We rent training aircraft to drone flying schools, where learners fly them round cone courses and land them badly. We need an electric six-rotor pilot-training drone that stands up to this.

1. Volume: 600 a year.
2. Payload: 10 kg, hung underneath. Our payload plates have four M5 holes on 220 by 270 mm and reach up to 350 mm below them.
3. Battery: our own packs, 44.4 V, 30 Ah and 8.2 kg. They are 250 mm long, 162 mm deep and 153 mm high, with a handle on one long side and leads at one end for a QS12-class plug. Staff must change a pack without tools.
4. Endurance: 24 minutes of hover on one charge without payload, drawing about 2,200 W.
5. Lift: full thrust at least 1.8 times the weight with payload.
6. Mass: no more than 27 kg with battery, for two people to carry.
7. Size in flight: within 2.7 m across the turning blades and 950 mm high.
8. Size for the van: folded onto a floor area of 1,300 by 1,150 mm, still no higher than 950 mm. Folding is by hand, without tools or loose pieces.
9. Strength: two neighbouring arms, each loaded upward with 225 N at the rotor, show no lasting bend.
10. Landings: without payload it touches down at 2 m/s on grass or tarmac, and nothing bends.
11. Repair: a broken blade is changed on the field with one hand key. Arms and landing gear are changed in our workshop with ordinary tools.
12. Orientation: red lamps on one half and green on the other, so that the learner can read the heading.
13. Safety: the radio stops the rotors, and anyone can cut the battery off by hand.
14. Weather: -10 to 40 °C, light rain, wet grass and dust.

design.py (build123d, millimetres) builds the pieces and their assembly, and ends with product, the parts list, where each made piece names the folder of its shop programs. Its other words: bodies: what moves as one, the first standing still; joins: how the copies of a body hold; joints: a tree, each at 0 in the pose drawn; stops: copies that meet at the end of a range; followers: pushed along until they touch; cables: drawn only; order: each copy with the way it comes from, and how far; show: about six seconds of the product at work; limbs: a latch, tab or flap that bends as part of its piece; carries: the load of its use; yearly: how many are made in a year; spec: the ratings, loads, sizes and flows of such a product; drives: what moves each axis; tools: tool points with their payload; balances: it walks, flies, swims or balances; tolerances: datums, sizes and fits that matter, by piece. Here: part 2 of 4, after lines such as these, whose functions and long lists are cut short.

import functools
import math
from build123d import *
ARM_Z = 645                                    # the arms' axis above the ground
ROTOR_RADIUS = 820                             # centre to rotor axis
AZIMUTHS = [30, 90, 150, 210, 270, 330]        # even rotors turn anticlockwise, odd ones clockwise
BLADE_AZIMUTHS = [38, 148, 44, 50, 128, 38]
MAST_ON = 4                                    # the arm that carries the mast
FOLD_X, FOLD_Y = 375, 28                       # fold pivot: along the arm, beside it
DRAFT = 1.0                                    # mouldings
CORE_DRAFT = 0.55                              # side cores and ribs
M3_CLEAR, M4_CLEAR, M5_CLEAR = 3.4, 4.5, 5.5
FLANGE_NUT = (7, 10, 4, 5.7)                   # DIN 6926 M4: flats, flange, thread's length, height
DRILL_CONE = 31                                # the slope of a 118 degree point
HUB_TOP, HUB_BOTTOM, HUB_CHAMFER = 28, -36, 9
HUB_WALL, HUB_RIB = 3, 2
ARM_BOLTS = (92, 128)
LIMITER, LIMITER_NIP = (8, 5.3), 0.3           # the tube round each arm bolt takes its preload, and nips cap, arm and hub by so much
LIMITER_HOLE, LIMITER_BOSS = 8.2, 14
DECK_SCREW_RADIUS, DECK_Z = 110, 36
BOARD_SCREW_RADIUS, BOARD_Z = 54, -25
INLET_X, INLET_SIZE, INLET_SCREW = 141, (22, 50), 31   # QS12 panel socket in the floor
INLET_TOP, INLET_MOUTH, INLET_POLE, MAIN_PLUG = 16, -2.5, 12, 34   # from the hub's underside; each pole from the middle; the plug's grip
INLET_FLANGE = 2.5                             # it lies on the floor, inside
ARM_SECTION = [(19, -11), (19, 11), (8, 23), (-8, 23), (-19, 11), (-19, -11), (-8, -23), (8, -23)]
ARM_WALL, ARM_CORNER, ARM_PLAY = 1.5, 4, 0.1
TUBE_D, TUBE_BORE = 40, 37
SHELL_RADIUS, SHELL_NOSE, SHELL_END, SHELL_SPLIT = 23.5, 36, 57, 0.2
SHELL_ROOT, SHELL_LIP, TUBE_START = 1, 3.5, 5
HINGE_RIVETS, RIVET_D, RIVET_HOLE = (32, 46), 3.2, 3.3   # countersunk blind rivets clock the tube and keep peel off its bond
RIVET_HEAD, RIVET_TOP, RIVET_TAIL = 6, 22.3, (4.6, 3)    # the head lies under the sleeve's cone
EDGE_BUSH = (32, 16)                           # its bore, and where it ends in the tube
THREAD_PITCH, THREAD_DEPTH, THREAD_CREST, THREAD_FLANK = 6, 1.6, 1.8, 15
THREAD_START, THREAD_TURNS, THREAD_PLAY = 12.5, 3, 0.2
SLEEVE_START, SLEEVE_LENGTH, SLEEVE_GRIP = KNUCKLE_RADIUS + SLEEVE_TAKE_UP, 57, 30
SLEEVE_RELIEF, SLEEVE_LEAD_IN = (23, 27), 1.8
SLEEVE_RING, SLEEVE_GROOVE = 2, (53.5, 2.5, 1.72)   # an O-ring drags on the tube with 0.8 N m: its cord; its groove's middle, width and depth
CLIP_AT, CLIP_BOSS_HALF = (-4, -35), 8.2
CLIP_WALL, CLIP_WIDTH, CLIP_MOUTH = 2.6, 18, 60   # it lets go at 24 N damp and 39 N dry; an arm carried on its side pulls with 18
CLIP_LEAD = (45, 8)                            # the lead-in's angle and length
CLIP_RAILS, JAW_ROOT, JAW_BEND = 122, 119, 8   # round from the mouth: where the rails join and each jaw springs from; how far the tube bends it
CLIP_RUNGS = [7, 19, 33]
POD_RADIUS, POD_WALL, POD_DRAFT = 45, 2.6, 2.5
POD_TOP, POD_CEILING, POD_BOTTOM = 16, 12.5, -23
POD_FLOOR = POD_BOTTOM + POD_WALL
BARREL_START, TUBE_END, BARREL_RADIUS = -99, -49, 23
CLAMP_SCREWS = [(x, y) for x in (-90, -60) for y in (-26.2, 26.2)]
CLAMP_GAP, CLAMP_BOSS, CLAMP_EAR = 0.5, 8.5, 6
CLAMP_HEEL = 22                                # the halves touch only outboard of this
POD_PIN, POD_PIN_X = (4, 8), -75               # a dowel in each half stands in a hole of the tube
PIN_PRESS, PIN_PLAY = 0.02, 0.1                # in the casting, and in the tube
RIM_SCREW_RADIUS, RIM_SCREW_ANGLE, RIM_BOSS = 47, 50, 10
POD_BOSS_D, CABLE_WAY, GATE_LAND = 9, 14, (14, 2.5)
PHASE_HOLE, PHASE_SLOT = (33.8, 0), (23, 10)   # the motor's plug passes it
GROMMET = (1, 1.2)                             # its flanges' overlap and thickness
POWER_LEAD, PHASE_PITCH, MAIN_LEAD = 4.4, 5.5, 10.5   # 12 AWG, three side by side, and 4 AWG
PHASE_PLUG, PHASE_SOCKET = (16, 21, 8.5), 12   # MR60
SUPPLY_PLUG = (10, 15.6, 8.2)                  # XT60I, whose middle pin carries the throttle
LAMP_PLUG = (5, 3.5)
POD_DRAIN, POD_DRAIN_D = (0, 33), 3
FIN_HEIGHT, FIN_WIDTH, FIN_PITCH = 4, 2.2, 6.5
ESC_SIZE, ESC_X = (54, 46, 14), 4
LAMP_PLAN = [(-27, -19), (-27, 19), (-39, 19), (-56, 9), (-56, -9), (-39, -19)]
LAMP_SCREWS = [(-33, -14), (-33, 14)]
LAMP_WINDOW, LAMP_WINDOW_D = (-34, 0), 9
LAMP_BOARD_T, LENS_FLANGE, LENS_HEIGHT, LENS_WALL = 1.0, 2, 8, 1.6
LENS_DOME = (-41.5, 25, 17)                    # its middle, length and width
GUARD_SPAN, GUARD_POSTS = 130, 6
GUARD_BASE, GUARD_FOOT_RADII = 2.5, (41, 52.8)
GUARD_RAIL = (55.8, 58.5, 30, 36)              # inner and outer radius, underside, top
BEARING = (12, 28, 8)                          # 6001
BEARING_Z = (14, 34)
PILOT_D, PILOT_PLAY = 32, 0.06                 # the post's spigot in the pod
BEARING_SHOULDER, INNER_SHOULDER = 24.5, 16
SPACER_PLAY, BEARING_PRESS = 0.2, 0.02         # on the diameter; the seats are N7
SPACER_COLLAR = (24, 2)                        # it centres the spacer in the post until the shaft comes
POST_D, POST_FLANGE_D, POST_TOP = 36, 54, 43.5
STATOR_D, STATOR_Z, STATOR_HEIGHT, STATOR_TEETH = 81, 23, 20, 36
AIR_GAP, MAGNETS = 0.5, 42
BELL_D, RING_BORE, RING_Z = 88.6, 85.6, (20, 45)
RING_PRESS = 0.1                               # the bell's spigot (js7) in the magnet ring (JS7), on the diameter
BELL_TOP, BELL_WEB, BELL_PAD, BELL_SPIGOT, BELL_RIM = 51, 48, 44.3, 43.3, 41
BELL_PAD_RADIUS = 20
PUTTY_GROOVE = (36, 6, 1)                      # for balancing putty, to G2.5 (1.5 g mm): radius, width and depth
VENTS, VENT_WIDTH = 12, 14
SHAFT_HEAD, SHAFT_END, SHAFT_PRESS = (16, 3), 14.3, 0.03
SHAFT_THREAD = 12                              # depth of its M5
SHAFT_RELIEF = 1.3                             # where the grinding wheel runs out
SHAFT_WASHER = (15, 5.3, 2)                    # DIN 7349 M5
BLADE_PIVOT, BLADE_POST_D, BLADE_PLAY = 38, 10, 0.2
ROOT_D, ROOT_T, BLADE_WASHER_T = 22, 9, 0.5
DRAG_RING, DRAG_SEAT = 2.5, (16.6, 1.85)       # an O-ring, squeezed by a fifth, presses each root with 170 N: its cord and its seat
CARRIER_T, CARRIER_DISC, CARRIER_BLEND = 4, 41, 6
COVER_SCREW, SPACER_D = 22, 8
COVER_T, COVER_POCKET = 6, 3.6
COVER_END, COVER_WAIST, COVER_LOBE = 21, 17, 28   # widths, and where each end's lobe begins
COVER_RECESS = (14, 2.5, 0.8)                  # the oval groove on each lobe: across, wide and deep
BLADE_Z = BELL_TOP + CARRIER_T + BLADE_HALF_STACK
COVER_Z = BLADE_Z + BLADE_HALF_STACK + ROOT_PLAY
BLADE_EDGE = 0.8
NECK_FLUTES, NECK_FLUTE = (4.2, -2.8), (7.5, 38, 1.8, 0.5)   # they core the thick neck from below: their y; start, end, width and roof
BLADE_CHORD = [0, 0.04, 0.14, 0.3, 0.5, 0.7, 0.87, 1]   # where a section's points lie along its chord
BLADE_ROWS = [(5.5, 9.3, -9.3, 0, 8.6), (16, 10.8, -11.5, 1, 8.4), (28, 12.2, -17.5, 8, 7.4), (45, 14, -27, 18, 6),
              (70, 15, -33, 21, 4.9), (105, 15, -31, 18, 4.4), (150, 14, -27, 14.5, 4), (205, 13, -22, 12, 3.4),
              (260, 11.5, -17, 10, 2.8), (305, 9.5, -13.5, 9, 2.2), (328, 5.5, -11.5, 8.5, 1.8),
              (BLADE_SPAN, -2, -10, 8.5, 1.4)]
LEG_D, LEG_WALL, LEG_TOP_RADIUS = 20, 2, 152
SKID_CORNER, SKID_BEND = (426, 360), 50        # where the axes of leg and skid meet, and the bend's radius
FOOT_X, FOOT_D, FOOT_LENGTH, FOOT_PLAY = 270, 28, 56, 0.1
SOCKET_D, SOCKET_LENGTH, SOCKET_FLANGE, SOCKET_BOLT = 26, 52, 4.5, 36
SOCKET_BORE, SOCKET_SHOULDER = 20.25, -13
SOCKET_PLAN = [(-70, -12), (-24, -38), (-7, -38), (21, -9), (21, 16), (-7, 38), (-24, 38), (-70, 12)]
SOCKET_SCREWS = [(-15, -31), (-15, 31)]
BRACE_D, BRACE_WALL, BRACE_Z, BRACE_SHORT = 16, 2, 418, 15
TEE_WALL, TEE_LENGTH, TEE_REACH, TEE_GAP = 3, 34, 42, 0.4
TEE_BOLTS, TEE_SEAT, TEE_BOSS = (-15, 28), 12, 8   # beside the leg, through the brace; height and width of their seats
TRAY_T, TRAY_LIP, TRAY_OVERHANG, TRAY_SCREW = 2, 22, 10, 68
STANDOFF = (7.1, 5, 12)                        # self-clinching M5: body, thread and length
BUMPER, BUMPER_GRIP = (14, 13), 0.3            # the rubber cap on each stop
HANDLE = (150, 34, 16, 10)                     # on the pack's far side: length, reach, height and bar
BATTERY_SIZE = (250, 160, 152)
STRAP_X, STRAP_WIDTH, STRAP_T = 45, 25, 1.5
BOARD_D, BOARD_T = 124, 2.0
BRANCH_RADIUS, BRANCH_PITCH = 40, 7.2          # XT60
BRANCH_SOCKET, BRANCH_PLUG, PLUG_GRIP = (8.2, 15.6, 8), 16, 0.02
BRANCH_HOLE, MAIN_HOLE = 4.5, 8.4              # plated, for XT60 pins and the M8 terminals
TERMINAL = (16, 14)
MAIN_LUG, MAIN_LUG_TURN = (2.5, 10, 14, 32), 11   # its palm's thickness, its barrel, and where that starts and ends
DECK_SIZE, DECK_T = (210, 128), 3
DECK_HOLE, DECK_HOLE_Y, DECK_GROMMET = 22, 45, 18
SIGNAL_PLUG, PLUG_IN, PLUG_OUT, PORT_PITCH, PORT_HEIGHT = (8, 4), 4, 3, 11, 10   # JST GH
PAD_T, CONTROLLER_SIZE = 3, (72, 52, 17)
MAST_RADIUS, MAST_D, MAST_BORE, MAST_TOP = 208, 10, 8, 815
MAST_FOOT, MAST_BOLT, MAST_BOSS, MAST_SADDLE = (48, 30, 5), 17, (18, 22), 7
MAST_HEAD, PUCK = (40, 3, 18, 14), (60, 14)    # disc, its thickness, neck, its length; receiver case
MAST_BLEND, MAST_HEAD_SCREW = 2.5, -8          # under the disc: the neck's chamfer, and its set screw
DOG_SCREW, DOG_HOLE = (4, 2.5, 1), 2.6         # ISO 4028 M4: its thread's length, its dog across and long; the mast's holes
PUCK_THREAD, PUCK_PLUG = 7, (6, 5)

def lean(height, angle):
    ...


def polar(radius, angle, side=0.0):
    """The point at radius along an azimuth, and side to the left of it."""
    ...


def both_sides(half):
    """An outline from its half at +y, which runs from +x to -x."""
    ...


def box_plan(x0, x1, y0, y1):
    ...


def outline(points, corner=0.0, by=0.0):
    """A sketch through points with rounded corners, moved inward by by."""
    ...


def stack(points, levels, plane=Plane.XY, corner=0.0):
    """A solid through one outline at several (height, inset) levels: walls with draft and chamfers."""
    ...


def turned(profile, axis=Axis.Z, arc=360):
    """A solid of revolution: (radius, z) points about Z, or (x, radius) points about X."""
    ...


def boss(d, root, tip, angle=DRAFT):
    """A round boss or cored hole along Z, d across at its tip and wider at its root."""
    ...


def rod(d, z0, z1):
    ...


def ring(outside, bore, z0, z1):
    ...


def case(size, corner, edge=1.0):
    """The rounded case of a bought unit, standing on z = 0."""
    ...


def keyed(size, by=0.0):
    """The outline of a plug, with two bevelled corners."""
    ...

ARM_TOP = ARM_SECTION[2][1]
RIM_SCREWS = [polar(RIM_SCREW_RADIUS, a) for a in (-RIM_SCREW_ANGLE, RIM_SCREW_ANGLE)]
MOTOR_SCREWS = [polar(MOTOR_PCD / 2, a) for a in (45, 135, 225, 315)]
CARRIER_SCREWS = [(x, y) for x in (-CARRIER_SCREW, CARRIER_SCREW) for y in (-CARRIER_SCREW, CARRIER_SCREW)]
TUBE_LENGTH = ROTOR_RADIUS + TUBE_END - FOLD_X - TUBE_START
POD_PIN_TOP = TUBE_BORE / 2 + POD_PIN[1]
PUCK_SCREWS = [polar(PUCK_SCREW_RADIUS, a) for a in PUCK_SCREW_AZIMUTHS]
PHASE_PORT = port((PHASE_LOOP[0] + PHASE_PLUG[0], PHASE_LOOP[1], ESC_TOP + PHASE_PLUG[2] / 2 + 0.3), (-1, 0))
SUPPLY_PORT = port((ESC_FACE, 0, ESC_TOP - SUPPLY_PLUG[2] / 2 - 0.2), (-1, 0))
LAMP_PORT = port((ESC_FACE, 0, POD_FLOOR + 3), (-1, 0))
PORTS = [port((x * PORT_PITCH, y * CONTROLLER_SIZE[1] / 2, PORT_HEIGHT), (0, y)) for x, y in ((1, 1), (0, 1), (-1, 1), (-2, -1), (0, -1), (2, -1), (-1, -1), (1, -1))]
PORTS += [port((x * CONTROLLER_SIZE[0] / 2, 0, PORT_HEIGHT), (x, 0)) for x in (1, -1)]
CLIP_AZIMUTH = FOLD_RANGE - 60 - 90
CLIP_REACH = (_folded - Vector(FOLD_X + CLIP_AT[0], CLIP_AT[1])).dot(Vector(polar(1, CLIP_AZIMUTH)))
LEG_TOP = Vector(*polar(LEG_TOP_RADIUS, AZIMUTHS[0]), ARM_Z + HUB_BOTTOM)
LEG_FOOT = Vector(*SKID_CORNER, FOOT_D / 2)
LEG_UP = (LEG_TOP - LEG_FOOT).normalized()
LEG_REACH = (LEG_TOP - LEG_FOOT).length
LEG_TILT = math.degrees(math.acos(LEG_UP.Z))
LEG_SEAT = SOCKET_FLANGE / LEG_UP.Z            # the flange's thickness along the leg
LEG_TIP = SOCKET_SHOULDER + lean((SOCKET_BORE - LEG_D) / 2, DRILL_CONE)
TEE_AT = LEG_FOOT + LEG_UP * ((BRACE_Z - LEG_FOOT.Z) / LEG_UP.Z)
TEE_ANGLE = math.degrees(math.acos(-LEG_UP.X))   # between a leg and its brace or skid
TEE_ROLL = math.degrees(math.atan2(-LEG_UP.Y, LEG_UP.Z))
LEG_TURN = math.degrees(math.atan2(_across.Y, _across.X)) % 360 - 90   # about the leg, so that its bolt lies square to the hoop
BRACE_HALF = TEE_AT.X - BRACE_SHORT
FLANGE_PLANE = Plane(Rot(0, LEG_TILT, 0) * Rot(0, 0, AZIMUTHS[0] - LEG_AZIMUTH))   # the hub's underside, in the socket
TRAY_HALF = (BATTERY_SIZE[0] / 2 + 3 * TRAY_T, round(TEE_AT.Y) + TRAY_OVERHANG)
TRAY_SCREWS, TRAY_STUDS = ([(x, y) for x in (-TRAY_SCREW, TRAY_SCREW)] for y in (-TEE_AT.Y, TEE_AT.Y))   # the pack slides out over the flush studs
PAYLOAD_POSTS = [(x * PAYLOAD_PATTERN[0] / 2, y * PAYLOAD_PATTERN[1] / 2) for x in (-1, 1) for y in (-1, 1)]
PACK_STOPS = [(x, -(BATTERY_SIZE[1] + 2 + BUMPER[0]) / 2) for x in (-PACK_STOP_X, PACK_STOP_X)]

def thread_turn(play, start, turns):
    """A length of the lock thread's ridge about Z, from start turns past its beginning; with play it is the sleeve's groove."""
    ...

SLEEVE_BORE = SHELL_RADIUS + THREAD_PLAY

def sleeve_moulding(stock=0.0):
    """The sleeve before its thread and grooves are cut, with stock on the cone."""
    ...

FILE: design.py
@functools.cache
def make_lock_sleeve():
    groove = SHELL_RADIUS + THREAD_DEPTH + THREAD_PLAY
    middle, width, depth = SLEEVE_GROOVE
    with BuildPart() as sleeve:
        add(sleeve_moulding())
        add(rod(TUBE_D + 2 * depth, middle - width / 2, middle + width / 2), mode=Mode.SUBTRACT)
        add(rod(2 * groove + 0.2, *SLEEVE_RELIEF), mode=Mode.SUBTRACT)
        add(boss(2 * SLEEVE_BORE, 0, SLEEVE_LEAD_IN, 45), mode=Mode.SUBTRACT)
        with Locations((0, 0, -SLEEVE_START)):
            for start, turns in [(-1, 1), (0, 1), (1, 1), (2, 1), (3, 1), (4, 0.25)]:
                add(thread_turn(THREAD_PLAY, start, turns), mode=Mode.SUBTRACT)
    return sleeve.part


@functools.cache
def clip_moulding():
    """Two cheeks, a ladder and a springy jaw with a lead-in, drafted both ways from the middle."""
    jaw, cheek, wall, half = TUBE_D / 2, CLIP_BOSS_HALF, CLIP_WALL, CLIP_WIDTH / 2
    tail, knee, slant = -4.5, 19, lean(half, 0.8)
    root = Vector(CLIP_REACH, 0) + Vector(polar(jaw + wall - 0.3, CLIP_RAILS))
    walls, windows = ([(-half, by), (0, 0), (half, by)] for by in (slant, -slant))

    def rail(x):
        return cheek + (root.Y - cheek - wall) * max(x - knee, 0) / (root.X - knee)

    with BuildPart() as clip:
        add(stack(both_sides([(root.X, root.Y), (knee, cheek + wall), (tail, cheek + wall)]), walls))
        add(stack(box_plan(tail - 1, CLIP_RUNGS[0], -cheek, cheek), windows), mode=Mode.SUBTRACT)
        for x0, x1 in zip(CLIP_RUNGS, [*CLIP_RUNGS[1:], CLIP_REACH]):
            add(stack(both_sides([(x1, rail(x1)), (x0 + wall, rail(x0 + wall))]), windows), mode=Mode.SUBTRACT)
        with Locations(Location((CLIP_REACH, 0, 0), (0, 0, CLIP_MOUTH))):
            add(turned([*((jaw + wall - by, z) for z, by in walls), *((jaw + by, z) for z, by in reversed(walls))], arc=360 - 2 * CLIP_MOUTH))
        for way in (-1, 1):
            with Locations(Location(Vector(CLIP_REACH, 0) + Vector(polar(jaw + wall / 2, way * (CLIP_MOUTH + 0.3))), (0, 0, way * CLIP_LEAD[0]))):
                add(stack(box_plan(-0.7, CLIP_LEAD[1], 0.05 - wall / 2, wall / 2 - 0.05), walls, corner=0.65))
    return clip.part


def make_arm_clip():
    """Drawn lying: its screw runs along Y."""
    with BuildPart() as clip:
        add(clip_moulding())
        Cylinder(M3_CLEAR / 2, 4 * CLIP_BOSS_HALF, rotation=(90, 0, 0), mode=Mode.SUBTRACT)
    return clip.part


def make_outer_arm():
    """Its rivet holes and its dowel holes are drilled square to each other in one jig: they set the rotor's axis upright."""
    with BuildPart() as tube:
        add(ring(TUBE_D, TUBE_BORE, 0, TUBE_LENGTH))
        chamfer(tube.edges().group_by(Axis.Z)[-1].sort_by(SortBy.RADIUS)[-1], 0.5)
        with Locations(*[(0, TUBE_D / 2, x - TUBE_START) for x in HINGE_RIVETS]):
            Cylinder(RIVET_HOLE / 2, TUBE_D / 4, rotation=(90, 0, 0), mode=Mode.SUBTRACT)
        with Locations((0, 0, TUBE_LENGTH + POD_PIN_X - TUBE_END)):
            Cylinder((POD_PIN[0] + PIN_PLAY) / 2, 2 * TUBE_D, rotation=(0, 90, 0), mode=Mode.SUBTRACT)
    return tube.part


# ================================================================ pod
def cup(radius, depth, corner):
    """A drafted, round-cornered drum from z = 0 to depth."""
    with BuildPart() as drum:
        add(turned([(0, 0), (radius, 0), (radius - lean(abs(depth), POD_DRAFT), depth), (0, depth)]))
        fillet(drum.edges().filter_by(GeomType.CIRCLE).sort_by(SortBy.RADIUS)[0], corner)
    return drum.part


def tube_seat():
    return turned([(BARREL_START - 3, 0), (BARREL_START - 3, 8), (BARREL_START - 1, TUBE_D / 2), (TUBE_END, TUBE_D / 2), (TUBE_END + 0.6, 8), (TUBE_END + 0.6, 0)], Axis.X)


def pod_half(way, depth, room, ear):
    """What both castings share: drum, tube clamp and screw bosses. way is 1 for the upper half and -1 for the lower."""
    with BuildPart() as barrel:
        add(turned([(BARREL_START, 0), (BARREL_START, TUBE_D / 2), (BARREL_START + 1, BARREL_RADIUS), (TUBE_END + 1.5, BARREL_RADIUS), (TUBE_END + 3, BARREL_RADIUS - 3), (TUBE_END + 3.5, 0)], Axis.X))
        split(bisect_by=Plane.XY, keep=Keep.TOP if way > 0 else Keep.BOTTOM)
    xs = [x for x, _ in CLAMP_SCREWS]
    with BuildPart() as half:
        add(cup(POD_RADIUS, depth, 3))
        add(barrel.part)
        add(stack(box_plan(TUBE_END, -30, -CABLE_WAY - 3.6, CABLE_WAY + 3.6), [(0, 0), (way * (abs(depth) - 0.5), lean(abs(depth), POD_DRAFT))]))
        add(stack(box_plan(min(xs), max(xs), -CLAMP_SCREWS[1][1] - 3, CLAMP_SCREWS[1][1] + 3), [(0, 0), (way * 3.5, 0.3)]))
        add(stack(box_plan(POD_RADIUS - 3, POD_RADIUS, -GATE_LAND[0] / 2, GATE_LAND[0] / 2), [(0, 0), (way * GATE_LAND[1], 0.1)]))
        with Locations(*CLAMP_SCREWS):
            add(boss(POD_BOSS_D - 0.6, 0, ear, POD_DRAFT))
        with Locations(*RIM_SCREWS):
            add(boss(POD_BOSS_D - 0.6, 0, RIM_BOSS if way > 0 else depth, POD_DRAFT * 0.6))
        with Locations((POD_PIN_X, 0)):
            add(boss(POD_BOSS_D, way * TUBE_D / 2, way * POD_PIN_TOP, 8))
        add(cup(POD_RADIUS - POD_WALL, room, 1.5), mode=Mode.SUBTRACT)
        add(tube_seat(), mode=Mode.SUBTRACT)
        add(stack(box_plan(TUBE_END - 4, -30, -CABLE_WAY, CABLE_WAY), [(0, -0.9), (way * min(abs(room), 15), 0)], corner=1.5), mode=Mode.SUBTRACT)
    return half.part


def phase_slot(z0, z1, low=0.0, high=0.0):
    """The oval of the phase leads' way, grown by low at z0 and by high at z1."""
    with BuildPart() as slot:
        for z, by in ((z0, low), (z1, high)):
            with BuildSketch(Plane.XY.offset(z)):
                SlotOverall(PHASE_SLOT[0] + 2 * by, PHASE_SLOT[1] + 2 * by, rotation=90)
        loft(ruled=True)
    return slot.part


@functools.cache
def pod_top_casting(stock=0.0):
    with BuildPart() as top:
        add(pod_half(1, POD_TOP - 0.5, POD_CEILING, CLAMP_BOSS))
        add(boss(POST_FLANGE_D + 1, POD_TOP - 1, POD_TOP + stock, 10))
        add(boss(PILOT_D - 3 * stock, POD_CEILING, POD_TOP + stock, 4 if stock else 0), mode=Mode.SUBTRACT)
        with Locations(PHASE_HOLE):
            add(phase_slot(POD_CEILING, POD_TOP, 0.3), mode=Mode.SUBTRACT)
    return top.part


def make_pod_top():
    with BuildPart() as top:
        add(pod_top_casting())
        with Locations((POD_PIN_X, 0)):
            add(rod(POD_PIN[0] - PIN_PRESS, 0, POD_PIN_TOP), mode=Mode.SUBTRACT)
        with Locations(*MOTOR_SCREWS):
            add(rod(M4_CLEAR, POD_CEILING, POD_TOP), mode=Mode.SUBTRACT)
        with Locations(*CLAMP_SCREWS):
            add(rod(4, 0, CLAMP_BOSS), mode=Mode.SUBTRACT)
        with Locations(*RIM_SCREWS):
            add(rod(4, 0, RIM_BOSS), mode=Mode.SUBTRACT)
    return top.part


LAMP_BOSS_TOP = POD_BOTTOM + 8


@functools.cache
def pod_bottom_casting():
    with BuildPart() as bottom:
        add(pod_half(-1, POD_BOTTOM, POD_FLOOR, -CLAMP_EAR))
        with Locations((BARREL_START - 1, 0, 0)):   # the halves stand apart up to their heel, so that the clamp screws bear on the tube alone
            Box(CLAMP_HEEL - BARREL_START + 1, 3 * POD_RADIUS, 2 * CLAMP_GAP, align=(Align.MIN, Align.CENTER, Align.CENTER), mode=Mode.SUBTRACT)
        add(stack([(-40, -12), (-40, 12), (-57, 9), (-57, -9)], [(POD_BOTTOM + 2.2, -0.3), (POD_BOTTOM, 0)]))
        for k in range(-4, 5):
            y = k * FIN_PITCH
            add(stack(box_plan(-23, math.sqrt((GUARD_FOOT_RADII[0] - 3) ** 2 - y * y), y - FIN_WIDTH / 2, y + FIN_WIDTH / 2), [(POD_BOTTOM, 0), (POD_BOTTOM - FIN_HEIGHT, 0.35)]))
        with Locations(*LAMP_SCREWS):
            add(boss(6.5, POD_FLOOR, LAMP_BOSS_TOP, 5))
        with Locations(LAMP_WINDOW):
            add(boss(LAMP_WINDOW_D, POD_FLOOR, POD_BOTTOM, 6), mode=Mode.SUBTRACT)
    return bottom.part


def make_pod_bottom():
    with BuildPart() as bottom:
        add(pod_bottom_casting())
        with Locations(*CLAMP_SCREWS):
            add(rod(M4_CLEAR, -CLAMP_EAR, 0), mode=Mode.SUBTRACT)
        with Locations(*RIM_SCREWS):
            add(rod(M4_CLEAR, POD_BOTTOM, 0), mode=Mode.SUBTRACT)
        with Locations(*LAMP_SCREWS):
            add(rod(3, POD_BOTTOM, LAMP_BOSS_TOP), mode=Mode.SUBTRACT)
        with Locations((POD_PIN_X, 0)):
            add(rod(POD_PIN[0] - PIN_PRESS, -POD_PIN_TOP, 0), mode=Mode.SUBTRACT)
        with Locations(POD_DRAIN):
            add(rod(POD_DRAIN_D, POD_BOTTOM, POD_FLOOR), mode=Mode.SUBTRACT)
    return bottom.part


GUARD_Z = POD_BOTTOM - GUARD_BASE
GUARD_LIP = POD_BOTTOM + 5


def guard_radius(z):
    """The cone that the guard's posts lean out on."""
    return GUARD_FOOT_RADII[1] + (GUARD_RAIL[0] + 0.15 - GUARD_FOOT_RADII[1]) * (z - GUARD_Z) / (GUARD_RAIL[2] - GUARD_Z)


@functools.cache
def make_guard():
    inner, outer, under, top = GUARD_RAIL
    foot, rim = GUARD_FOOT_RADII
    base = turned([(foot, GUARD_Z), (rim, GUARD_Z), (guard_radius(GUARD_LIP), GUARD_LIP), (guard_radius(GUARD_LIP) - 1.4, GUARD_LIP), (rim - 1.1, POD_BOTTOM), (foot + 0.1, POD_BOTTOM)], arc=GUARD_SPAN)
    rail = turned([(inner, under), (outer, under), (outer - 0.2, top - 0.6), (outer - 0.8, top), (inner + 0.2, top)], arc=GUARD_SPAN)
    with BuildPart() as post:
        add(turned([(POD_RADIUS + 1.5, POD_BOTTOM), (guard_radius(POD_BOTTOM) + 0.4, POD_BOTTOM), (guard_radius(under) + 0.4, under + 0.5), (inner + 1, under + 0.5), (inner + 1, top - 1), (inner - 3, top - 1)]))
        add(stack(box_plan(0, 70, -1.7, 1.7), [(POD_BOTTOM, 0), (top, lean(top - POD_BOTTOM, CORE_DRAFT))]), mode=Mode.INTERSECT)
    with BuildPart() as guard:
        with Locations(Rot(0, 0, -GUARD_SPAN / 2)):
            add([base, rail])
        with PolarLocations(0, GUARD_POSTS, 3 - GUARD_SPAN / 2, GUARD_SPAN - 6, endpoint=True):
            add(post.part)
        with Locations(*RIM_SCREWS):
            add(rod(M4_CLEAR, GUARD_Z, POD_BOTTOM), mode=Mode.SUBTRACT)
    return guard.part


def lamp_plan(hole):
    with BuildSketch() as plan:
        add(outline(LAMP_PLAN, 4))
        with Locations(*LAMP_SCREWS):
            Circle(hole / 2, mode=Mode.SUBTRACT)
    return plan.sketch


def make_lamp_board():
    with BuildPart() as board:
        extrude(lamp_plan(3.2), amount=LAMP_BOARD_T)
    return board.part


def make_lamp_lens():
    middle, length, width = LENS_DOME
    plan = box_plan(middle - length / 2, middle + length / 2, -width / 2, width / 2)
    with BuildPart() as room:
        add(stack(plan, [(0, LENS_WALL), (LENS_HEIGHT - LENS_WALL, LENS_WALL + 0.55)], corner=5))
        fillet(room.edges().group_by(Axis.Z)[-1], 1.2)
    with BuildPart() as lens:
        add(stack(plan, [(0, 0), (LENS_HEIGHT, 0.7)], corner=5))
        fillet(lens.edges().group_by(Axis.Z)[-1], 2.8)
        extrude(lamp_plan(M3_CLEAR), amount=LENS_FLANGE)
        add(room.part, mode=Mode.SUBTRACT)
    return lens.part


# ================================================================ motor and propeller
def make_motor_post():
    """Each bearing goes in from its own end, against the land between them."""
    seat, land, pilot = (BEARING[1] - BEARING_PRESS) / 2, BEARING_SHOULDER / 2, (PILOT_D - PILOT_PLAY) / 2
    foot, lower, upper = BEARING_Z[0], BEARING_Z[0] + BEARING[2], BEARING_Z[1]
    with BuildPart() as post:
        add(turned([(seat + 0.5, foot), (pilot - 0.4, foot), (pilot, foot + 0.4), (pilot, POD_TOP), (POST_FLANGE_D / 2 - 0.5, POD_TOP), (POST_FLANGE_D / 2, POD_TOP + 0.5),
                    (POST_FLANGE_D / 2, STATOR_Z), (POST_D / 2 - 0.03, STATOR_Z), (POST_D / 2 - 0.03, POST_TOP - 0.5), (POST_D / 2 - 0.53, POST_TOP),
                    (seat + 0.5, POST_TOP), (seat, POST_TOP - 0.5), (seat, upper), (land, upper), (land, lower), (seat, lower), (seat, foot + 0.5)]))
        with Locations(*MOTOR_SCREWS):
            add(rod(4, POD_TOP, STATOR_Z), mode=Mode.SUBTRACT)
    return post.part


def make_bearing_spacer():
    """As long as the post's land within 0.03, so that the shaft screw's pull passes the balls by."""
    low, high = BEARING_Z[0] + BEARING[2], BEARING_Z[1]
    with BuildPart() as spacer:
        add(ring(INNER_SHOULDER, BEARING[0] + SPACER_PLAY, low, high))
        add(ring(SPACER_COLLAR[0], INNER_SHOULDER - 1, (low + high - SPACER_COLLAR[1]) / 2, (low + high + SPACER_COLLAR[1]) / 2))
    return spacer.part


def make_shaft():
    r, (head, t) = BEARING[0] / 2, SHAFT_HEAD
    with BuildPart() as shaft:
        add(turned([(0, BELL_TOP + t), (head / 2 - 0.53, BELL_TOP + t), (head / 2 - 0.03, BELL_TOP + t - 0.5), (head / 2 - 0.03, BELL_TOP),
                    (r - 0.3, BELL_TOP), (r - 0.3, BELL_TOP - SHAFT_RELIEF), (r, BELL_TOP - SHAFT_RELIEF),
                    (r, SHAFT_END + 0.6), (r - 0.6, SHAFT_END), (2.5, SHAFT_END), (2.5, SHAFT_END + SHAFT_THREAD), (2.1, SHAFT_END + SHAFT_THREAD),
                    (2.1, SHAFT_END + SHAFT_THREAD + 3), (0, SHAFT_END + SHAFT_THREAD + 3 + lean(2.1, DRILL_CONE))]))
    return shaft.part


def make_shaft_washer():
    with BuildPart() as washer:
        add(ring(*SHAFT_WASHER[:2], BEARING_Z[0] - SHAFT_WASHER[2], BEARING_Z[0]))
    return washer.part


def make_bell():
    r, bore, spigot, nose = BELL_D / 2, (BEARING[0] - SHAFT_PRESS) / 2, (RING_BORE + RING_PRESS) / 2, BEARING_Z[1] + BEARING[2]
    with BuildPart() as bell:
        add(turned([(bore + 0.4, BELL_TOP), (r - 1.2, BELL_TOP), (r, BELL_TOP - 1.2), (r, RING_Z[1]), (spigot, RING_Z[1]), (spigot, BELL_SPIGOT + 0.3), (spigot - 0.3, BELL_SPIGOT),
                    (BELL_RIM, BELL_SPIGOT), (BELL_RIM, BELL_WEB), (BELL_PAD_RADIUS, BELL_WEB), (BELL_PAD_RADIUS, BELL_PAD), (INNER_SHOULDER / 2, BELL_PAD),
                    (INNER_SHOULDER / 2, nose), (bore, nose), (bore, BELL_TOP - 0.4)]))
        with BuildSketch(Plane.XY.offset(BELL_WEB)):
            with PolarLocations(BELL_RIM, VENTS):
                Rectangle(12, VENT_WIDTH)
        extrude(amount=nose - BELL_WEB, mode=Mode.SUBTRACT)
        radius, width, depth = PUTTY_GROOVE
        add(ring(2 * radius + width, 2 * radius - width, BELL_WEB, BELL_WEB + depth), mode=Mode.SUBTRACT)
        with Locations(*CARRIER_SCREWS):
            add(rod(4, BELL_PAD, BELL_TOP), mode=Mode.SUBTRACT)
    return bell.part


def carrier_plan():
    with BuildSketch() as plan:
        SlotCenterToCenter(2 * BLADE_PIVOT, ROOT_D)
        Circle(CARRIER_DISC / 2)
        fillet([v for v in plan.vertices() if abs(v.X) < BLADE_PIVOT - 1], CARRIER_BLEND)
    return plan.sketch


SPACER_TOP = round(COVER_Z - BELL_TOP, 2)
POST_TIP = round(COVER_Z - BELL_TOP + COVER_POCKET - 0.3, 1)


def make_blade_carrier():
    r = BLADE_POST_D / 2
    with BuildPart() as carrier:
        extrude(carrier_plan(), amount=CARRIER_T)
        with Locations((-BLADE_PIVOT, 0), (BLADE_PIVOT, 0)):
            add(turned([(0, CARRIER_T), (r, CARRIER_T), (r, POST_TIP - 0.4), (r - 0.4, POST_TIP), (0, POST_TIP)]))
        with Locations((-COVER_SCREW, 0), (COVER_SCREW, 0)):
            add(rod(SPACER_D, CARRIER_T, SPACER_TOP))
            add(rod(4, 0, SPACER_TOP), mode=Mode.SUBTRACT)
        with Locations(*CARRIER_SCREWS):
            add(rod(M4_CLEAR, 0, CARRIER_T), mode=Mode.SUBTRACT)
        add(rod(SHAFT_HEAD[0], 0, CARRIER_T), mode=Mode.SUBTRACT)
    return carrier.part


def cover_plan():
    with BuildSketch() as plan:
        Rectangle(2 * COVER_LOBE, COVER_WAIST)
        with GridLocations(BLADE_PIVOT + COVER_LOBE, 1, 2, 1):
            SlotCenterToCenter(BLADE_PIVOT - COVER_LOBE, COVER_END)
        fillet([v for v in plan.vertices() if abs(v.X) < COVER_LOBE - 1], CARRIER_BLEND)
    return plan.sketch


def make_blade_cover():
    across, width, depth = COVER_RECESS
    with BuildPart() as cover:
        extrude(cover_plan(), amount=COVER_T)
        chamfer(cover.edges().group_by(Axis.Z)[-1], 0.6)
        with BuildSketch(Plane.XY.offset(COVER_T)):
            with GridLocations(BLADE_PIVOT + COVER_LOBE, 1, 2, 1):
                SlotCenterToCenter(BLADE_PIVOT - COVER_LOBE, across)
                SlotCenterToCenter(BLADE_PIVOT - COVER_LOBE, across - 2 * width, mode=Mode.SUBTRACT)
            with GridLocations(2 * COVER_SCREW, 1, 2, 1):
                Circle(SPACER_D / 2)
        extrude(amount=-depth, mode=Mode.SUBTRACT)
        with Locations((-BLADE_PIVOT, 0), (BLADE_PIVOT, 0)):
            add(rod(BLADE_POST_D + 0.1, 0, COVER_POCKET), mode=Mode.SUBTRACT)
            add(rod(DRAG_SEAT[0], 0, DRAG_SEAT[1]), mode=Mode.SUBTRACT)
        with Locations((-COVER_SCREW, 0), (COVER_SCREW, 0)):
            add(rod(M4_CLEAR, 0, COVER_T), mode=Mode.SUBTRACT)
    return cover.part


def make_blade_washer():
    with BuildPart() as washer:
        add(ring(ROOT_D, BLADE_POST_D + 0.3, 0, BLADE_WASHER_T))
    return washer.part


def blade_line(row, side):
    """Points of a blade section from leading to trailing edge: side 1 its back, -1 its face, 0 its mean line."""
    x, lead, trail, pitch, thickness = row
    camber = 0.04 * min(pitch / 7, 1) * (lead - trail)
    points = []
    for u in BLADE_CHORD:
        y = lead + (trail - lead) * u
        full = math.sin(math.pi * u ** 0.65) ** 0.85 if 0 < u < 1 else 0
        points.append((x, y, lean(y - (lead + trail) / 2, pitch) + camber * (4 * u * (1 - u) - 0.8) + side * (BLADE_EDGE + (thickness - BLADE_EDGE) * full) / 2))
    return points


def blade_curve(points):
    return Edge.make_spline([Vector(p) for p in points], parameters=BLADE_CHORD)


@functools.cache
def make_blade_ccw():
    """Blades go on a rotor in pairs whose moments about its axis match within 4 g mm."""
    sections = []
    for row in BLADE_ROWS:
        back, face = blade_line(row, 1), blade_line(row, -1)
        with BuildLine() as section:
            add([blade_curve(back), blade_curve(face)])
            Line(back[-1], face[-1])
            Line(face[0], back[0])
        sections.append(Face(section.wire()))
    start, end, width, roof = NECK_FLUTE
    with BuildPart() as flute:
        for z, by in ((-ROOT_T, 2 * lean(ROOT_T + roof, DRAFT)), (roof, 0)):
            with BuildSketch(Plane.XY.offset(z)):
                SlotOverall(end - start + by, width + by)
        loft(ruled=True)
    with BuildPart() as blade:
        loft(sections)
        add(turned([(0, -ROOT_T / 2), (ROOT_D / 2 - 0.15, -ROOT_T / 2), (ROOT_D / 2, 0), (ROOT_D / 2 - 0.15, ROOT_T / 2), (0, ROOT_T / 2)]).rotate(Axis.Z, 180))
        Cylinder((BLADE_POST_D + BLADE_PLAY) / 2, 2 * ROOT_T, mode=Mode.SUBTRACT)
        with Locations(*[((start + end) / 2, y) for y in NECK_FLUTES]):
            add(flute.part, mode=Mode.SUBTRACT)
    return blade.part


def make_blade_cw():
    with BuildPart() as blade:
        add(make_blade_ccw())
        mirror(about=Plane.XZ, mode=Mode.REPLACE)
    return blade.part


# ================================================================ landing gear
def socket_holes():
    """The leg socket's bolt holes, on its flange: (x, y, diameter)."""
    return [(x - LEG_TOP_RADIUS, 0, LIMITER_HOLE) for x in ARM_BOLTS] + [(x, y, M4_CLEAR) for x, y in SOCKET_SCREWS]


@functools.cache
def socket_moulding():
    """Drawn along its leg, which leaves toward -Z."""
    under = FLANGE_PLANE.offset(-SOCKET_FLANGE)
    with BuildPart() as barrel:
        add(boss(SOCKET_D - 0.6, 12, -SOCKET_LENGTH, CORE_DRAFT))
        split(bisect_by=under, keep=Keep.BOTTOM)
    with BuildPart() as bore:
        add(boss(SOCKET_BORE - 2, -SOCKET_LENGTH, 12, CORE_DRAFT))
        split(bisect_by=under, keep=Keep.BOTTOM)
    with BuildPart() as socket:
        loft([FLANGE_PLANE * outline(SOCKET_PLAN, 5), Pos(0, 0, -LEG_SEAT) * (FLANGE_PLANE * outline(SOCKET_PLAN, 5, 0.25))], ruled=True)
        add(barrel.part)
        add(bore.part, mode=Mode.SUBTRACT)
    return socket.part


def make_leg_socket_left():
    bore = SOCKET_BORE / 2
    with BuildPart() as socket:
        add(socket_moulding())
        add(turned([(0, -SOCKET_LENGTH), (bore + 0.5, -SOCKET_LENGTH), (bore, 0.5 - SOCKET_LENGTH), (bore, SOCKET_SHOULDER),
                    (0, SOCKET_SHOULDER + lean(bore, DRILL_CONE))]), mode=Mode.SUBTRACT)
        with BuildSketch(FLANGE_PLANE):
            for x, y, d in socket_holes():
                with Locations((x, y)):
                    Circle(d / 2)
        extrude(amount=-SOCKET_FLANGE, mode=Mode.SUBTRACT)
        with Locations(Location((0, 0, -SOCKET_BOLT), (0, 0, LEG_TURN))):
            Cylinder(4.1 / 2, 2 * SOCKET_D, rotation=(90, 0, 0), mode=Mode.SUBTRACT)
    return socket.part


def make_leg_socket_right():
    with BuildPart() as socket:
        add(make_leg_socket_left())
        mirror(about=Plane.XZ, mode=Mode.REPLACE)
    return socket.part


def on_leg(side, along):
    """A point of a hoop's leg, so far up from the hub's underside."""
    x, y = polar(LEG_REACH + along, TEE_ANGLE)
    return (side * (SKID_CORNER[0] - x), y)


def make_leg():
    """Two legs and their skid, bent from one tube. It is drawn lying, with the skid along X."""
    with BuildPart() as leg:
        with BuildLine() as path:
            FilletPolyline(on_leg(-1, LEG_TIP), (-SKID_CORNER[0], 0), (SKID_CORNER[0], 0), on_leg(1, LEG_TIP), radius=SKID_BEND)
        with BuildSketch(Plane(path.wire() @ 0, x_dir=(0, 0, 1), z_dir=path.wire() % 0)):
            Circle(LEG_D / 2)
            Circle(LEG_D / 2 - LEG_WALL, mode=Mode.SUBTRACT)
        sweep()
        with Locations(on_leg(-1, -SOCKET_BOLT), on_leg(1, -SOCKET_BOLT)):
            Cylinder(4.1 / 2, 2 * LEG_D, mode=Mode.SUBTRACT)
    return leg.part


def foot_seat():
    """The skid's bed in a foot, and its flared mouth."""
    bore, end = (LEG_D + FOOT_PLAY) / 2, FOOT_LENGTH / 2
    with BuildPart() as seat:
        add(turned([(-end - 2, 0), (-end, bore), (end, bore), (end + 2, 0)], Axis.X))
        add(stack(box_plan(-end - 4, end + 4, -bore, bore), [(0, 0), (FOOT_D / 2, -1)]))
    return seat.part


def make_foot():
    """A rubber shoe under the skid."""
    r, end = FOOT_D / 2, FOOT_LENGTH / 2
    with BuildPart() as foot:
        add(turned([(-end, LEG_D / 2), (0.3 - end, r - 2), (3 - end, r), (end - 3, r), (end - 0.3, r - 2), (end, LEG_D / 2)], Axis.X))
        add(foot_seat(), mode=Mode.SUBTRACT)
    return foot.part


BRACE_BOLT = TEE_AT.X - TEE_BOLTS[1]


def make_brace():
    """Drawn as the far one; the near one is turned end for end."""
    with BuildPart() as brace:
        with BuildSketch(Plane.YZ):
            Circle(BRACE_D / 2)
            Circle(BRACE_D / 2 - BRACE_WALL, mode=Mode.SUBTRACT)
        extrude(amount=BRACE_HALF, both=True)
        with Locations((-TRAY_SCREW, 0), (TRAY_SCREW, 0)):
            Cylinder(4.1 / 2, 2 * BRACE_D, mode=Mode.SUBTRACT)
        with Locations((-BRACE_BOLT, 0), (BRACE_BOLT, 0)):
            Cylinder(3.1 / 2, 2 * BRACE_D, rotation=(TEE_ROLL - 90, 0, 0), mode=Mode.SUBTRACT)
    return brace.part


TEE_SCREWS = [(x, 0) for x in TEE_BOLTS]


def tee_seats():
    end = TEE_LENGTH / 2 + 1
    with BuildPart() as seats:
        with Locations(Rot(0, 0, TEE_ANGLE)):
            add(turned([(-end - 2, 0), (-end, LEG_D / 2), (end, LEG_D / 2), (end + 2, 0)], Axis.X))
        add(turned([(0, 0), (0, BRACE_D / 2), (TEE_REACH + 1, BRACE_D / 2), (TEE_REACH + 3, 0)], Axis.X))
    return seats.part


@functools.cache
def make_tee_left():
    """Half of the tee that clamps an undrilled leg and is bolted through a brace, lying on its joint face: the brace runs along X."""
    leg, brace, end = LEG_D / 2, BRACE_D / 2, TEE_LENGTH / 2
    with BuildPart() as tee:
        with Locations(Rot(0, 0, TEE_ANGLE)):
            add(turned([(-end, 0), (-end, leg), (0.15 - end, leg + TEE_WALL), (end - 0.15, leg + TEE_WALL), (end, leg), (end, 0)], Axis.X))
        add(turned([(0, 0), (0, brace + TEE_WALL), (TEE_REACH - 0.15, brace + TEE_WALL), (TEE_REACH, brace), (TEE_REACH, 0)], Axis.X))
        with Locations(*TEE_SCREWS):
            add(boss(TEE_BOSS, 0, TEE_SEAT))
        split(bisect_by=Plane.XY.offset(TEE_GAP))
        add(tee_seats(), mode=Mode.SUBTRACT)
        with Locations(*TEE_SCREWS):
            add(boss(M3_CLEAR - 0.1, TEE_SEAT, 0, CORE_DRAFT), mode=Mode.SUBTRACT)
    return tee.part


def make_tee_right():
    with BuildPart() as tee:
        add(make_tee_left())
        mirror(about=Plane.XZ, mode=Mode.REPLACE)
    return tee.part

def tray_holes():
    """Screw and clinch holes, strap slots and lightening windows."""
    with BuildSketch() as holes:
        with Locations(*TRAY_SCREWS):
            Circle(M4_CLEAR / 2)
        with Locations(*TRAY_STUDS):
            Circle(4 / 2)
        with Locations(*PAYLOAD_POSTS, *PACK_STOPS):
            Circle(STANDOFF[0] / 2)
        with GridLocations(2 * STRAP_X, BATTERY_SIZE[1] + STRAP_T, 2, 2):
            SlotCenterToCenter(STRAP_WIDTH, 4)
        with GridLocations(2 * (STRAP_X + 43), 66, 2, 2):
            RectangleRounded(44, 54, 8)
        with GridLocations(1, 66, 1, 2):
            RectangleRounded(48, 54, 8)
        with GridLocations(62, 250, 2, 2):
            RectangleRounded(50, 50, 8)
    return holes.sketch


def make_battery_tray():
    x, y = TRAY_HALF
    with BuildPart() as tray:
        with BuildSketch(Plane.XZ) as section:
            Polygon((-x, 0), (x, 0), (x, TRAY_LIP), (x - TRAY_T, TRAY_LIP), (x - TRAY_T, TRAY_T), (TRAY_T - x, TRAY_T), (TRAY_T - x, TRAY_LIP), (-x, TRAY_LIP), align=None)
            fillet(section.vertices().group_by(Axis.Y)[1], TRAY_T)
            fillet(section.vertices().group_by(Axis.Y)[0], 2 * TRAY_T)
        extrude(amount=y, both=True)
        extrude(tray_holes(), amount=TRAY_T, mode=Mode.SUBTRACT)
    return tray.part


# ================================================================ mast
MAST_FOOT_TOP = MAST_FOOT[2] + MAST_BOSS[1]
MAST_SEAT = MAST_FOOT[2]                       # the floor of its bore, above the arm
MAST_BUSH = (6.5, 9.8, 1)                      # the cable bush's bore, flange and its thickness
MAST_END = MAST_SEAT + MAST_BUSH[2]
MAST_FLAT = ARM_SECTION[2][0] + 0.3            # half width of the saddle's floor
MAST_SET_SCREW = MAST_FOOT_TOP - 8
MAST_LENGTH = MAST_TOP - ARM_Z - ARM_TOP - MAST_END
MAST_HOLES = (MAST_SET_SCREW - MAST_END, MAST_LENGTH + MAST_HEAD_SCREW)   # they clock the compass to the arm


def make_mast_foot():
    length, width, t = MAST_FOOT
    with BuildPart() as foot:
        with BuildSketch(Plane.XY.offset(-MAST_SADDLE + 1)):
            RectangleRounded(length, width, 4)
        extrude(amount=MAST_SADDLE - 1 + t)
        add(rod(MAST_BOSS[0], t, MAST_FOOT_TOP))
        with BuildSketch(Plane.YZ):
            Polygon((-MAST_FLAT, 0), (-MAST_FLAT - MAST_SADDLE, -MAST_SADDLE), (MAST_FLAT + MAST_SADDLE, -MAST_SADDLE), (MAST_FLAT, 0), align=None)
        extrude(amount=length, both=True, mode=Mode.SUBTRACT)
        add(rod(MAST_D + 0.1, MAST_SEAT, MAST_FOOT_TOP), mode=Mode.SUBTRACT)
        add(rod(MAST_BORE, 0, MAST_SEAT), mode=Mode.SUBTRACT)
        with Locations((-MAST_BOLT, 0), (MAST_BOLT, 0)):
            add(rod(M4_CLEAR, 0, t), mode=Mode.SUBTRACT)
        with Locations((0, MAST_BOSS[0] / 2, MAST_SET_SCREW)):
            Cylinder(2, MAST_BOSS[0], rotation=(90, 0, 0), mode=Mode.SUBTRACT)
    return foot.part


def make_mast():
    with BuildPart() as mast:
        add(ring(MAST_D, MAST_BORE, 0, MAST_LENGTH))
        with Locations(*[(0, MAST_D / 2, z) for z in MAST_HOLES]):
            Cylinder(DOG_HOLE / 2, MAST_D / 2, rotation=(90, 0, 0), mode=Mode.SUBTRACT)
    return mast.part


def make_mast_head():
    """The mast ends at z = 0, under the disc."""
    disc, t, neck, length = MAST_HEAD
    bore = MAST_D / 2 + 0.05
    with BuildPart() as head:
        add(turned([(MAST_BORE / 2, t), (disc / 2, t), (disc / 2, 0), (neck / 2 + MAST_BLEND, 0), (neck / 2, -MAST_BLEND), (neck / 2, 0.5 - length), (neck / 2 - 0.5, -length),
                    (bore + 0.4, -length), (bore, 0.4 - length), (bore, 0), (MAST_BORE / 2, 0)]))
        with Locations(*PUCK_SCREWS):
            add(rod(M3_CLEAR, 0, t), mode=Mode.SUBTRACT)
        with Locations((0, neck / 2, MAST_HEAD_SCREW)):
            Cylinder(2, neck, rotation=(90, 0, 0), mode=Mode.SUBTRACT)
    return head.part


# ================================================================ bought parts
def make_cap_screw(d, length):
    head, key = {3: (5.5, 2.5), 4: (7, 3), 5: (8.5, 4)}[d]
    with BuildPart() as screw:
        add(turned([(0, -length), (d * 0.38, -length), (d / 2, d * 0.12 - length), (d / 2, 0), (head / 2, 0), (head / 2, d * 0.9), (head * 0.45, d), (0, d)]))
        with BuildSketch(Plane.XY.offset(d)):
            RegularPolygon(key / 2, 6, major_radius=False)
        extrude(amount=-d * 0.55, mode=Mode.SUBTRACT)
    return screw.part


def make_button_screw(d, length):
    head, height, key = {3: (5.7, 1.65, 2), 4: (7.6, 2.2, 2.5), 5: (9.5, 2.75, 3), 8: (14, 4.4, 5)}[d]
    with BuildPart() as screw:
        add(turned([(0, -length), (d * 0.38, -length), (d / 2, d * 0.12 - length), (d / 2, 0), (head / 2, 0), (head / 2, height * 0.15), (head * 0.45, height * 0.4), (key * 0.62, height), (0, height)]))
        with BuildSketch(Plane.XY.offset(height)):
            RegularPolygon(key / 2, 6, major_radius=False)
        extrude(amount=-height * 0.6, mode=Mode.SUBTRACT)
    return screw.part


def make_tapping_screw(d, length):
    head, height = 1.9 * d, 0.83 * d
    with BuildPart() as screw:
        add(turned([(0, -length), (d * 0.1, -length), (d / 2, d * 0.8 - length), (d / 2, 0), (head / 2, 0), (head / 2, height * 0.58), (head * 0.33, height), (0, height)]))
        with BuildSketch(Plane.XY.offset(height)):
            Rectangle(d, d / 4)
            Rectangle(d / 4, d)
        extrude(amount=-height / 2, mode=Mode.SUBTRACT)
    return screw.part


def make_lock_nut(d):
    flats, steel, height = {3: (5.5, 2.4, 4), 4: (7, 3.2, 5), 5: (8, 4.7, 6.2)}[d]
    with BuildPart() as nut:
        with BuildSketch():
            RegularPolygon(flats / 2, 6, major_radius=False)
        extrude(amount=steel)
        add(turned([(0, steel), (flats * 0.47, steel), (flats * 0.4, height), (0, height)]))
        add(rod(d, 0, height), mode=Mode.SUBTRACT)
    return nut.part


def make_flange_nut():
    """A lock nut whose flange spreads the bolt's pull over a thin wall."""
    flats, flange, steel, height = FLANGE_NUT
    with BuildPart() as nut:
        with BuildSketch():
            RegularPolygon(flats / 2, 6, major_radius=False)
        extrude(amount=steel)
        add(turned([(0, 0), (flange / 2, 0), (flange / 2, 1), (flats * 0.47, 1.6), (flats * 0.47, steel), (flats * 0.4, height), (0, height)]))
        add(rod(4, 0, height), mode=Mode.SUBTRACT)
    return nut.part


def make_dog_screw():
    thread, dog, length = DOG_SCREW
    with BuildPart() as screw:
        add([rod(4, -thread, 0), rod(dog, -thread - length, -thread)])
        with BuildSketch():
            RegularPolygon(1, 6, major_radius=False)
        extrude(amount=-2, mode=Mode.SUBTRACT)
    return screw.part


def make_pin(d, length, root, tip):
    """A dowel or a flush clinch stud, with the chamfers at its two ends."""
    r = d / 2
    return turned([(0, 0), *([(r - root, 0)] if root else []), (r, root), (r, length - tip), (r - tip, length), (0, length)])


def make_hinge_rivet():   # as set, measured from the tube's axis
    r, head, tail, inside = RIVET_D / 2, RIVET_HEAD / 2, RIVET_TAIL[0] / 2, TUBE_BORE / 2 - 0.08
    with BuildPart() as rivet:
        add(turned([(0, RIVET_TOP), (head, RIVET_TOP), (r, RIVET_TOP - head + r), (r, inside), (tail, inside - 0.1), (tail, inside - 1.5), (r, inside - RIVET_TAIL[1]), (0, inside - RIVET_TAIL[1])]))
    return rivet.part


def make_o_ring(bore, cord):
    with BuildPart() as o_ring:
        Torus((bore + cord) / 2, cord / 2)
    return o_ring.part


def make_limiter(under):
    """It hangs from the tie ring through cap, arm and hub, and through what lies under the hub."""
    return ring(*LIMITER, HUB_BOTTOM - under + LIMITER_NIP, HUB_TOP)


def make_edge_bush():
    """Its round nose keeps the loom off the carbon and the casting; its flange is caught between them."""
    bore, end = EDGE_BUSH
    with BuildPart() as bush:
        add(ring(TUBE_BORE - 0.2, bore, SHELL_ROOT, end))
        fillet(bush.edges().filter_by(GeomType.CIRCLE).group_by(SortBy.RADIUS)[0], 2)
        add(ring(TUBE_D - 0.4, TUBE_BORE - 1, SHELL_LIP, TUBE_START))
    return bush.part


def make_signal_plug(size):
    with BuildPart() as plug:
        extrude(Plane.XY.offset(-PLUG_IN) * keyed(size, -PLUG_GRIP), amount=PLUG_IN + PLUG_OUT)
    return plug.part


def make_power_plug(size):
    with BuildPart() as plug:
        add(case((*size[1:], size[0]), 3))
        extrude(keyed(size[1:], 1.2 - PLUG_GRIP), amount=-7)
    return plug.part


def make_speed_controller():
    """Potted, with the motor's socket on top and those of the loom and the lamp in its end."""
    with BuildPart() as unit:
        with Locations((ESC_X, 0, POD_FLOOR)):
            add(case(ESC_SIZE, 4))
        with Locations(PHASE_PORT):
            Box(PHASE_PLUG[1], PHASE_PLUG[2] + 1, PHASE_SOCKET, align=(Align.CENTER, Align.CENTER, Align.MAX))
        for place, size in ((PHASE_PORT, PHASE_PLUG), (SUPPLY_PORT, SUPPLY_PLUG)):
            extrude(place * keyed(size[1:], 1.2), amount=-7.5, mode=Mode.SUBTRACT)
        extrude(LAMP_PORT * keyed(LAMP_PLUG), amount=-PLUG_IN, mode=Mode.SUBTRACT)
    return unit.part


def make_flight_controller():
    with BuildPart() as unit:
        add(case(CONTROLLER_SIZE, 5, 2))
        for place in PORTS:
            extrude(place * keyed(SIGNAL_PLUG), amount=-PLUG_IN, mode=Mode.SUBTRACT)
    return unit.part


def make_stator():
    """A laminated core with its coils, 8120 size."""
    r, top = STATOR_D / 2, STATOR_Z + STATOR_HEIGHT
    with BuildPart() as stator:
        with BuildSketch(Plane.XY.offset(STATOR_Z)):
            Circle(r)
            Circle(POST_D / 2, mode=Mode.SUBTRACT)
            with PolarLocations(r, STATOR_TEETH):
                Rectangle(3, 1.6, mode=Mode.SUBTRACT)
        extrude(amount=STATOR_HEIGHT)
        add(turned([(r - 12, STATOR_Z - 1.5), (r - 10.5, STATOR_Z - 3), (r - 3.5, STATOR_Z - 3), (r - 2, STATOR_Z - 1.5),
                    (r - 2, top + 1.5), (r - 3.5, top + 3), (r - 10.5, top + 3), (r - 12, top + 1.5)]))
    return stator.part


def make_magnet_ring():
    inner = STATOR_D / 2 + AIR_GAP
    with BuildPart() as rotor:
        with BuildSketch(Plane.XY.offset(STATOR_Z)):
            with PolarLocations(inner + 1.1, MAGNETS):
                Rectangle(2.2, 5)
        extrude(amount=STATOR_HEIGHT)
        add(ring(BELL_D, RING_BORE, *RING_Z))
    return rotor.part


def make_battery():
    """A cased pack with a band at each end, a charge gauge on its near side and a handle on the far one."""
    length, depth, height = BATTERY_SIZE
    with BuildPart() as pack:
        add(case((length - 3, depth, height), 6, 3))
        with Locations((15 - length / 2, 0), (length / 2 - 15, 0)):
            add(case((30, depth + 2, height + 1), 7, 3))
        with Locations((-8, -depth / 2, 36)):
            Box(30, 2, 20)
        span, reach, high, bar = HANDLE
        with BuildSketch(Plane.XY.offset(height / 2)):
            with Locations((0, depth / 2)):
                RectangleRounded(span, 2 * reach, bar + 4)
                RectangleRounded(span - 2 * bar, 2 * (reach - bar), 4, mode=Mode.SUBTRACT)
        extrude(amount=high / 2, both=True)
    return pack.part


def make_bumper():
    with BuildPart() as bumper:
        add(rod(BUMPER[0], 0, BUMPER[1]))
        fillet(bumper.edges().group_by(Axis.Z)[-1], 3)
        add(rod(STANDOFF[0] - BUMPER_GRIP, 0, STANDOFF[2] - TRAY_T), mode=Mode.SUBTRACT)
    return bumper.part


def make_strap():
    depth, height = BATTERY_SIZE[1:]
    loop = box_plan(-depth / 2, depth / 2, -TRAY_T, height)
    with BuildPart() as strap:
        with BuildSketch(Plane.YZ):
            add(outline(loop, 0.6, -STRAP_T))
            add(outline(loop, 0.6), mode=Mode.SUBTRACT)
        extrude(amount=STRAP_WIDTH / 2, both=True)
    return strap.part


def make_main_socket():   # QS12
    with BuildPart() as socket:
        with Locations((0, 0, HUB_WALL)):
            add(case((INLET_SIZE[0] + 3, 2 * INLET_SCREW + 9, INLET_FLANGE), 4, 0.2))
        with Locations((0, -INLET_SCREW), (0, INLET_SCREW)):
            add(rod(M3_CLEAR, 0, HUB_WALL + INLET_FLANGE), mode=Mode.SUBTRACT)
        with Locations((0, 0, INLET_MOUTH)):
            add(case((*INLET_SIZE, INLET_TOP - INLET_MOUTH), 3))
        extrude(Plane.XY.offset(INLET_MOUTH) * keyed(INLET_SIZE, 2), amount=15, mode=Mode.SUBTRACT)
    return socket.part


def make_main_plug():   # QS12
    with BuildPart() as plug:
        with Locations((0, 0, INLET_MOUTH - MAIN_PLUG)):
            add(case((*INLET_SIZE, MAIN_PLUG), 3, 0.5))
        extrude(Plane.XY.offset(INLET_MOUTH) * keyed(INLET_SIZE, 2 - PLUG_GRIP), amount=14)
    return plug.part


def make_main_terminal():
    with BuildPart() as terminal:
        add([rod(TERMINAL[0], 0, TERMINAL[1]), rod(MAIN_HOLE - 0.2, -BOARD_T - 1, 0)])
        add(rod(8, 2, TERMINAL[1]), mode=Mode.SUBTRACT)
    return terminal.part


def make_main_lug():
    t, barrel, start, end = MAIN_LUG
    with BuildPart() as lug:
        with BuildSketch():
            with Locations((start / 4, 0)):
                SlotCenterToCenter(start / 2, TERMINAL[0])
            Circle(MAIN_HOLE / 2, mode=Mode.SUBTRACT)
        extrude(amount=t)
        with Locations((0, 0, barrel / 2 + 0.2)):
            add(turned([(start - 4, 0), (start - 4, barrel / 2 - 1.5), (start - 1, barrel / 2), (end, barrel / 2), (end, 0)], Axis.X))
    return lug.part


def make_board_socket(size, pitch, hole):   # XT60 or XT30
    with BuildPart() as socket:
        extrude(keyed(size), amount=size[2])
        extrude(keyed(size, 1), amount=2 * size[2] - 1)
        with GridLocations(1, pitch, 1, 2):
            add(rod(hole - 0.25, -BOARD_T - 1.5, 0))
    return socket.part


def make_board_plug(size, length):
    with BuildPart() as plug:
        extrude(keyed(size), amount=length)
        extrude(keyed(size, 1 + PLUG_GRIP), amount=size[2] - 0.5, mode=Mode.SUBTRACT)
    return plug.part


def make_cable_bush():
    bore, flange, _ = MAST_BUSH
    with BuildPart() as bush:
        add(ring(MAST_BORE - 0.1, bore, -ARM_WALL - 1.5, MAST_SEAT))
        add(ring(flange, bore, MAST_SEAT, MAST_END))
    return bush.part


def make_grommet():
    (over, lip), top = GROMMET, POD_TOP - 0.5
    with BuildPart() as grommet:
        add(phase_slot(POD_CEILING, top))
        for z in (POD_CEILING - lip, top):
            add(phase_slot(z, z + lip, over, over))
        with GridLocations(1, PHASE_PITCH, 1, 3):
            add(rod(POWER_LEAD, POD_CEILING - lip, top + lip), mode=Mode.SUBTRACT)
    return grommet.part


def make_deck_grommet():
    with BuildPart() as grommet:
        add(ring(DECK_HOLE, DECK_GROMMET, 0, DECK_T))
        for z in (-1.5, DECK_T):
            add(ring(DECK_HOLE + 3, DECK_GROMMET, z, z + 1.5))
    return grommet.part


def make_satellite_receiver():
    with BuildPart() as puck:
        add(rod(PUCK[0], 0, PUCK[1]))
        fillet(puck.edges().group_by(Axis.Z)[-1], 6)
        add(make_mast_plug(0), mode=Mode.SUBTRACT)
        with Locations(*PUCK_SCREWS):
            add(rod(3, 0, PUCK_THREAD), mode=Mode.SUBTRACT)
    return puck.part


def make_mast_plug(grip=PLUG_GRIP):   # round, with a flat for a key; it passes the mast and its bush
    across, length = PUCK_PLUG
    with BuildPart() as plug:
        add(rod(across + 2 * grip, -length, length))
        split(bisect_by=Plane.YZ.offset(across / 2 - 0.6 + grip), keep=Keep.BOTTOM)
    return plug.part


# ================================================================ places
FLIP = Rot(180, 0, 0)
HUB = Pos(0, 0, ARM_Z)
ARMS = [HUB * Rot(0, 0, a) for a in AZIMUTHS]
FOLDS = [arm * Pos(FOLD_X, 0, 0) for arm in ARMS]
CLIPS = [fold * Pos(*CLIP_AT, 0) * Rot(0, 0, CLIP_AZIMUTH) * Rot(90, 0, 0) for fold in FOLDS]
PODS = [arm * Pos(ROTOR_RADIUS, 0, 0) for arm in ARMS]
ROTORS = [pod * Rot(0, 0, b - a) for pod, a, b in zip(PODS, AZIMUTHS, BLADE_AZIMUTHS)]
BLADES = [[rotor * Rot(0, 0, turn) * Pos(BLADE_PIVOT, 0, BLADE_Z) for turn in (0, 180)] for rotor in ROTORS]
BRANCHES = [arm * Pos(BRANCH_RADIUS, 0, BOARD_Z + BOARD_T) for arm in ARMS]
QUADRANTS = [(1, 1), (-1, 1), (-1, -1), (1, -1)]   # of the four legs
LEGS = [Pos(x * LEG_TOP.X, y * LEG_TOP.Y, LEG_TOP.Z) * Rot(0, 0, math.degrees(math.atan2(-y * LEG_UP.Y, -x * LEG_UP.X))) * Rot(0, -LEG_TILT, 0) for x, y in QUADRANTS]
LEG_TUBES = [place * Rot(0, 0, LEG_TURN if x == y else 180 - LEG_TURN) for place, (x, y) in zip(LEGS, QUADRANTS)]   # their y points outward
HOOPS = [Rot(0, 0, turn) * Pos(0, LEG_FOOT.Y, LEG_FOOT.Z) * Rot(90 + TEE_ROLL, 0, 0) for turn in (0, 180)]
FEET = [Pos(x * FOOT_X, y * LEG_FOOT.Y, LEG_FOOT.Z) for x, y in QUADRANTS]
TEES = [Plane((x * TEE_AT.X, y * TEE_AT.Y, BRACE_Z), x_dir=(-x, 0, 0), z_dir=Vector(-x, 0, 0).cross(Vector(0, y * LEG_UP.Y, LEG_UP.Z))).location for x, y in QUADRANTS]
SOCKET_SEAT = SOCKET_D / 2 - 0.3 + lean(SOCKET_LENGTH - SOCKET_BOLT + 3.5, CORE_DRAFT)
MAST = ARMS[MAST_ON] * Pos(MAST_RADIUS, 0, ARM_TOP)
MAST_TIP = MAST * Pos(0, 0, MAST_END + MAST_LENGTH)
DECK_TOP = DECK_Z + DECK_T
BOARD_TOP = BOARD_Z + BOARD_T
CONTROLLER = HUB * Pos(0, 0, DECK_TOP + PAD_T)
